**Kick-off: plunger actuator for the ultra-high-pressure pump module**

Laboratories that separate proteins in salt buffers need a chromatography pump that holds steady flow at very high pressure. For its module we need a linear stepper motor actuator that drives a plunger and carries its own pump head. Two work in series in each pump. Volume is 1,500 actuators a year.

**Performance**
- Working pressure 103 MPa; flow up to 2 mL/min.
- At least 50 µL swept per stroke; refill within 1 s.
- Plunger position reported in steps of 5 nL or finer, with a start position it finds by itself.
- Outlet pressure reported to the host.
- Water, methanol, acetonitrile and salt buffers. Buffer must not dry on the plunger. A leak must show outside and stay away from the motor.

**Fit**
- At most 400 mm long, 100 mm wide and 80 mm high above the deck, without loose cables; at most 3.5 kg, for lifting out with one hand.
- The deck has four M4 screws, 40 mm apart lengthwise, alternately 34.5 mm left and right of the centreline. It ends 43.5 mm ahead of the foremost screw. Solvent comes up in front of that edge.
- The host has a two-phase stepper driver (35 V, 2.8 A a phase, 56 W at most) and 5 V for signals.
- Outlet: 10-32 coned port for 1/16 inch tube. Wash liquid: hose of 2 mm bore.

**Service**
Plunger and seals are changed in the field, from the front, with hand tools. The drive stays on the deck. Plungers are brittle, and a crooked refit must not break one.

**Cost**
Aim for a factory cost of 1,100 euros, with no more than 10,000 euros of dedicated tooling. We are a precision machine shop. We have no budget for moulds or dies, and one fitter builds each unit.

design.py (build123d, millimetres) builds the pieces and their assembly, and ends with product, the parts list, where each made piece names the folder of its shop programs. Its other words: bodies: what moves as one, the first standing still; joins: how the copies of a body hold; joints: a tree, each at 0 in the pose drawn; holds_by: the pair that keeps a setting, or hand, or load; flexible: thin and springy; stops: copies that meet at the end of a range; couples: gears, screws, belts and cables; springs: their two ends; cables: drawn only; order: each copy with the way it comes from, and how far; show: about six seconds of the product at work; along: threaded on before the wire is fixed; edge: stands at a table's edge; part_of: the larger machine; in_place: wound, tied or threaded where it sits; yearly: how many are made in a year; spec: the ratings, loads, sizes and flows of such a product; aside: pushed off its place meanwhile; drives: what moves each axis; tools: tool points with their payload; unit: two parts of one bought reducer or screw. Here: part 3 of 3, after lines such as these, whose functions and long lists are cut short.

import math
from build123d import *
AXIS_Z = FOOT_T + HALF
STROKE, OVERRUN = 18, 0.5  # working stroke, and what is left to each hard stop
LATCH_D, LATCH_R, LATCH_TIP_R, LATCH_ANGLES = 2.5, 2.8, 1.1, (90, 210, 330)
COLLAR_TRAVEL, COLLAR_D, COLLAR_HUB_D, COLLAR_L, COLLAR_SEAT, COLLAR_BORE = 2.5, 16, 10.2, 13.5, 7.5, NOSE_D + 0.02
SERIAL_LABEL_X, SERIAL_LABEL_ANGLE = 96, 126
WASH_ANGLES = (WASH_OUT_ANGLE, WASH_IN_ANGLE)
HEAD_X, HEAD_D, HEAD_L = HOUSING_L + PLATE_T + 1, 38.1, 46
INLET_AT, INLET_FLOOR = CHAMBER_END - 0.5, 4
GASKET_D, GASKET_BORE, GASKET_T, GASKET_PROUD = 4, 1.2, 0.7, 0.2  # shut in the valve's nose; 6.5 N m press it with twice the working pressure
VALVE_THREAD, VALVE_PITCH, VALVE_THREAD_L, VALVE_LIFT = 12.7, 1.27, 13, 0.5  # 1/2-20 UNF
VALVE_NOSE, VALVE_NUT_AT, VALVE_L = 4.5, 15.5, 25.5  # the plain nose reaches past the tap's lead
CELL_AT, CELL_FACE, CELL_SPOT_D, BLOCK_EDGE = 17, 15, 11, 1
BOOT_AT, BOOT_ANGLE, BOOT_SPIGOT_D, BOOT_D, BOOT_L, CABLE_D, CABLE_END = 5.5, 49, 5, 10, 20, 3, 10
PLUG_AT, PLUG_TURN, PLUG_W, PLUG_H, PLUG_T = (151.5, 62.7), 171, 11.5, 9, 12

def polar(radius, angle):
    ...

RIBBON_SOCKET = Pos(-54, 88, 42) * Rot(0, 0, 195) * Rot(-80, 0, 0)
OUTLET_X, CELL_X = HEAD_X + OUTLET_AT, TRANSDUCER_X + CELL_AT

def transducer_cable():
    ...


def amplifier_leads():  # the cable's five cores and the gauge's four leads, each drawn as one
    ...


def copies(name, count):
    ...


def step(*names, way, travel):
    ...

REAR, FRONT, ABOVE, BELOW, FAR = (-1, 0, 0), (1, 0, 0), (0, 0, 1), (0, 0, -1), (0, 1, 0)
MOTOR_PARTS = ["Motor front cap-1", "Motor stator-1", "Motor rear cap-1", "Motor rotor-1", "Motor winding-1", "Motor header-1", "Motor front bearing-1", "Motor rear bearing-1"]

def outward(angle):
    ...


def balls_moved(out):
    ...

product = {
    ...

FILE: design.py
    # Supply, driver and stop circuit are in the pump module, which cuts the driver on overpressure, a leak or a position error.
    # Motor rail: the module's chopper driver, 35 V at most, 2.8 A a phase -> its harness -> the eight-pin header on the rear cap. No brake, no fan.
    # 5 V logic rail, 0.1 A: -> blue socket -> ten-way ribbon -> encoder; -> the module's harness -> keyed header -> home board and switch.
    # 5 V analogue rail, 25 mA: -> latching plug -> black cable -> amplifier board -> gauge leads -> strain gauge. Back come signal, reference and the calibration memory's line.
    "cables": [
        transducer_cable(),
        *amplifier_leads(),
    ],
    "order": [
        {"put": ["Housing-1"]},
        step("Thrust inner ring-2", "Thrust outer ring-2", way=REAR, travel=60),
        step("Thrust inner ring-1", "Thrust outer ring-1", way=REAR, travel=60),
        {"group": "ram", "steps": [
            {"put": ["Piston-1"]},
            step("Piston nose-1", way=FRONT, travel=15),
            step("Home flag-1", way=FAR, travel=15),
            step("Collar spring-1", way=FRONT, travel=25),
            *[step(f"Latch ball-{k + 1}", way=outward(a), travel=10) for k, a in enumerate(LATCH_ANGLES)],
            {**step("Release collar-1", way=FRONT, travel=25), "aside": balls_moved(-0.24)},  # with no plunger, the balls sink to their lips
            step("Collar clip-1", way=(0, -1, 0), travel=15),
            step("Ball screw-1", "Ball nut-1", way=REAR, travel=55),
            step(*copies("Nut screw", 4), way=REAR, travel=20),
            step("Bearing spacer-1", way=REAR, travel=40)]},
        step("@ram", way=FRONT, travel=185),
        step("Lock nut-1", way=REAR, travel=50),
        step("Bearing shim-1", way=REAR, travel=50),
        step("Bearing retainer-1", way=REAR, travel=50),
        step(*copies("Retainer screw", 4), way=REAR, travel=55),
        {"group": "guide", "steps": [{"put": ["Guide sleeve-1"]}, step("Guide bush-1", way=REAR, travel=20), step("Guide bush-2", way=FRONT, travel=20)]},
        step("@guide", way=FRONT, travel=90),
        step("Sleeve circlip-1", way=FRONT, travel=50),
        step("Sleeve screw-1", way=ABOVE, travel=20),
        step("Follower stud-1", "Follower roller-1", way=BELOW, travel=25),
        {"group": "hub", "steps": [{"put": ["Screw hub-1"]}, step("Hub screw-2", way=BELOW, travel=15)]},
        step("@hub", way=REAR, travel=45),  # up to the screw's shoulder, its tenon level; clamped through the key hole
        step("Coupling disc-1", way=REAR, travel=35),
        {"group": "motor", "steps": [
            {"put": MOTOR_PARTS},
            step("Encoder case-1", "Encoder wheel-1", way=REAR, travel=20),
            step(*copies("Encoder screw", 2), way=REAR, travel=25),
            step("Wheel screw-1", way=BELOW, travel=15),
            step("Motor label-1", way=outward(45), travel=5),
            step("Motor label-2", way=outward(135), travel=5),
            step("Motor hub-1", way=FRONT, travel=15),
            step("Hub screw-1", way=ABOVE, travel=15)]},
        step("@motor", way=REAR, travel=45),  # its tenon upright
        step(*copies("Motor washer", 4), way=REAR, travel=65),
        step(*copies("Motor screw", 4), way=REAR, travel=65),
        step("Foot-1", way=BELOW, travel=10),
        step(*copies("Foot screw", 4), way=BELOW, travel=12),
        {"group": "home", "steps": [{"put": ["Home board-1"]}, step("Home switch-1", way=(0, -1, 0), travel=8), step("Home header-1", way=FAR, travel=8)]},
        step("@home", way=FAR, travel=35),
        step(*copies("Board screw", 2), way=FAR, travel=15),
        step("Sensor cover-1", way=FAR, travel=10),
        step(*copies("Cover screw", 2), way=FAR, travel=12),
        step("Breather-1", way=ABOVE, travel=10),
        step("Breather circlip-1", way=ABOVE, travel=10),
        step("Serial label-1", way=outward(SERIAL_LABEL_ANGLE), travel=5),
        {"group": "plunger", "steps": [{"put": ["Plunger holder-1"]}, step("Plunger-1", way=FRONT, travel=10)]},
        {**step("@plunger", way=FRONT, travel=40), "aside": {  # the collar is held back, and the balls give way to the sphere
            "Release collar-1": [-COLLAR_TRAVEL, 0, 0], **balls_moved(0.55)}},
        {"group": "head", "steps": [
            {"put": ["Pump head-1"]},
            step("Transducer dowel-1", way=FRONT, travel=10),
            step("Wash dowel-1", way=REAR, travel=20),
            step("Head O-ring-1", "Pressure seal-1", way=REAR, travel=15),
            {"group": "wash", "steps": [
                {"put": ["Wash housing-1"]},
                *[step(f"Wash barb-{k + 1}", way=outward(a), travel=12) for k, a in enumerate(WASH_ANGLES)],
                step("Seal spacer-1", way=FRONT, travel=6),
                step("Wash seal-1", way=REAR, travel=6)]},
            step("@wash", way=REAR, travel=15),
            {"group": "plate", "steps": [
                {"put": ["Support plate-1"]},
                step(*copies("Guide pin", 2), way=REAR, travel=10),
                step("Drip wire-1", way=FRONT, travel=6)]},  # in service the wire is sprung on last
            step("@plate", way=REAR, travel=8),
            step(*copies("Head washer", 2), way=FRONT, travel=25),
            step(*copies("Head bolt", 2), way=FRONT, travel=60)]},
        step("@head", way=FRONT, travel=45),
        step(*copies("Plate washer", 2), way=FRONT, travel=55),
        step(*copies("Plate bolt", 2), way=FRONT, travel=70),
        {"group": "valve", "steps": [{"put": ["Check valve-1", "Valve ball-1"]}, step("Valve washer-1", way=ABOVE, travel=5)]},
        step("@valve", way=BELOW, travel=16),
        {"group": "transducer", "steps": [
            {"put": ["Transducer body-1"]},
            step("Strain gauge-1", way=REAR, travel=20),
            step("Amplifier board-1", way=REAR, travel=12),
            step(*copies("Amplifier screw", 2), way=REAR, travel=15),
            step("Cable boot-1", way=outward(BOOT_ANGLE), travel=10)]},
        step("Transducer lid-1", way=FRONT, travel=10),
        step("@transducer", way=FRONT, travel=10),
        step(*copies("Transducer screw", 2), way=FRONT, travel=35),
        {"group": "link", "steps": [
            {"put": ["Capillary-1"]},
            {"put": ["Capillary tag-1"], "along": "Capillary-1"},
            step(*copies("Fitting", 2), way=BELOW, travel=25),
            step(*copies("Ferrule", 2), way=BELOW, travel=10)]},
        step("@link", way=ABOVE, travel=20),
        step("Transducer plug-1", "Plug sleeve-1", way=ABOVE, travel=20),
        step("Plug cap-1", way=(*polar(1, PLUG_TURN), 0), travel=20),
        {"put": ["Ribbon-1"], "in_place": "tied"},  # plugged in, folded by hand and tied
        step("Ribbon socket-1", way=Plane(RIBBON_SOCKET).x_dir, travel=10),
        {"put": ["Cable tie-1"], "in_place": "tied"},
    ],
    "show": [
        {"move": {"stroke": STROKE}, "seconds": 1.6, "steady": True},
        {"move": {"inlet": VALVE_LIFT}, "seconds": 0.2},
        {"move": {"stroke": 0}, "seconds": 1},
        {"move": {"inlet": 0}, "seconds": 0.2},
    ] * 2,
    "spec": {
        "grams": 2850,
        "volts": 35,
        "watts": 56,
        "mates": [["Housing-1", "NEMA 23"]],
        "work": [{"drive": "stroke", "by": "motor", "out": "stroke", "travel": STROKE, "newtons": 325, "rated": 940}],
        "loads": [{"joint": "stroke", "newtons": 325}, {"in": "Pump head-1", "bar": 1030}],
        "flows": [{"of": "water", "bar": 1030, "in": [HEAD_X + INLET_AT, 0, AXIS_Z - INLET_FLOOR - GASKET_PROUD - VALVE_L + 4], "out": [CELL_X, 0, AXIS_Z - CELL_FACE + 2],
                   "open": {"inlet": VALVE_LIFT}, "shut": {"inlet": 0}}],
    },
}
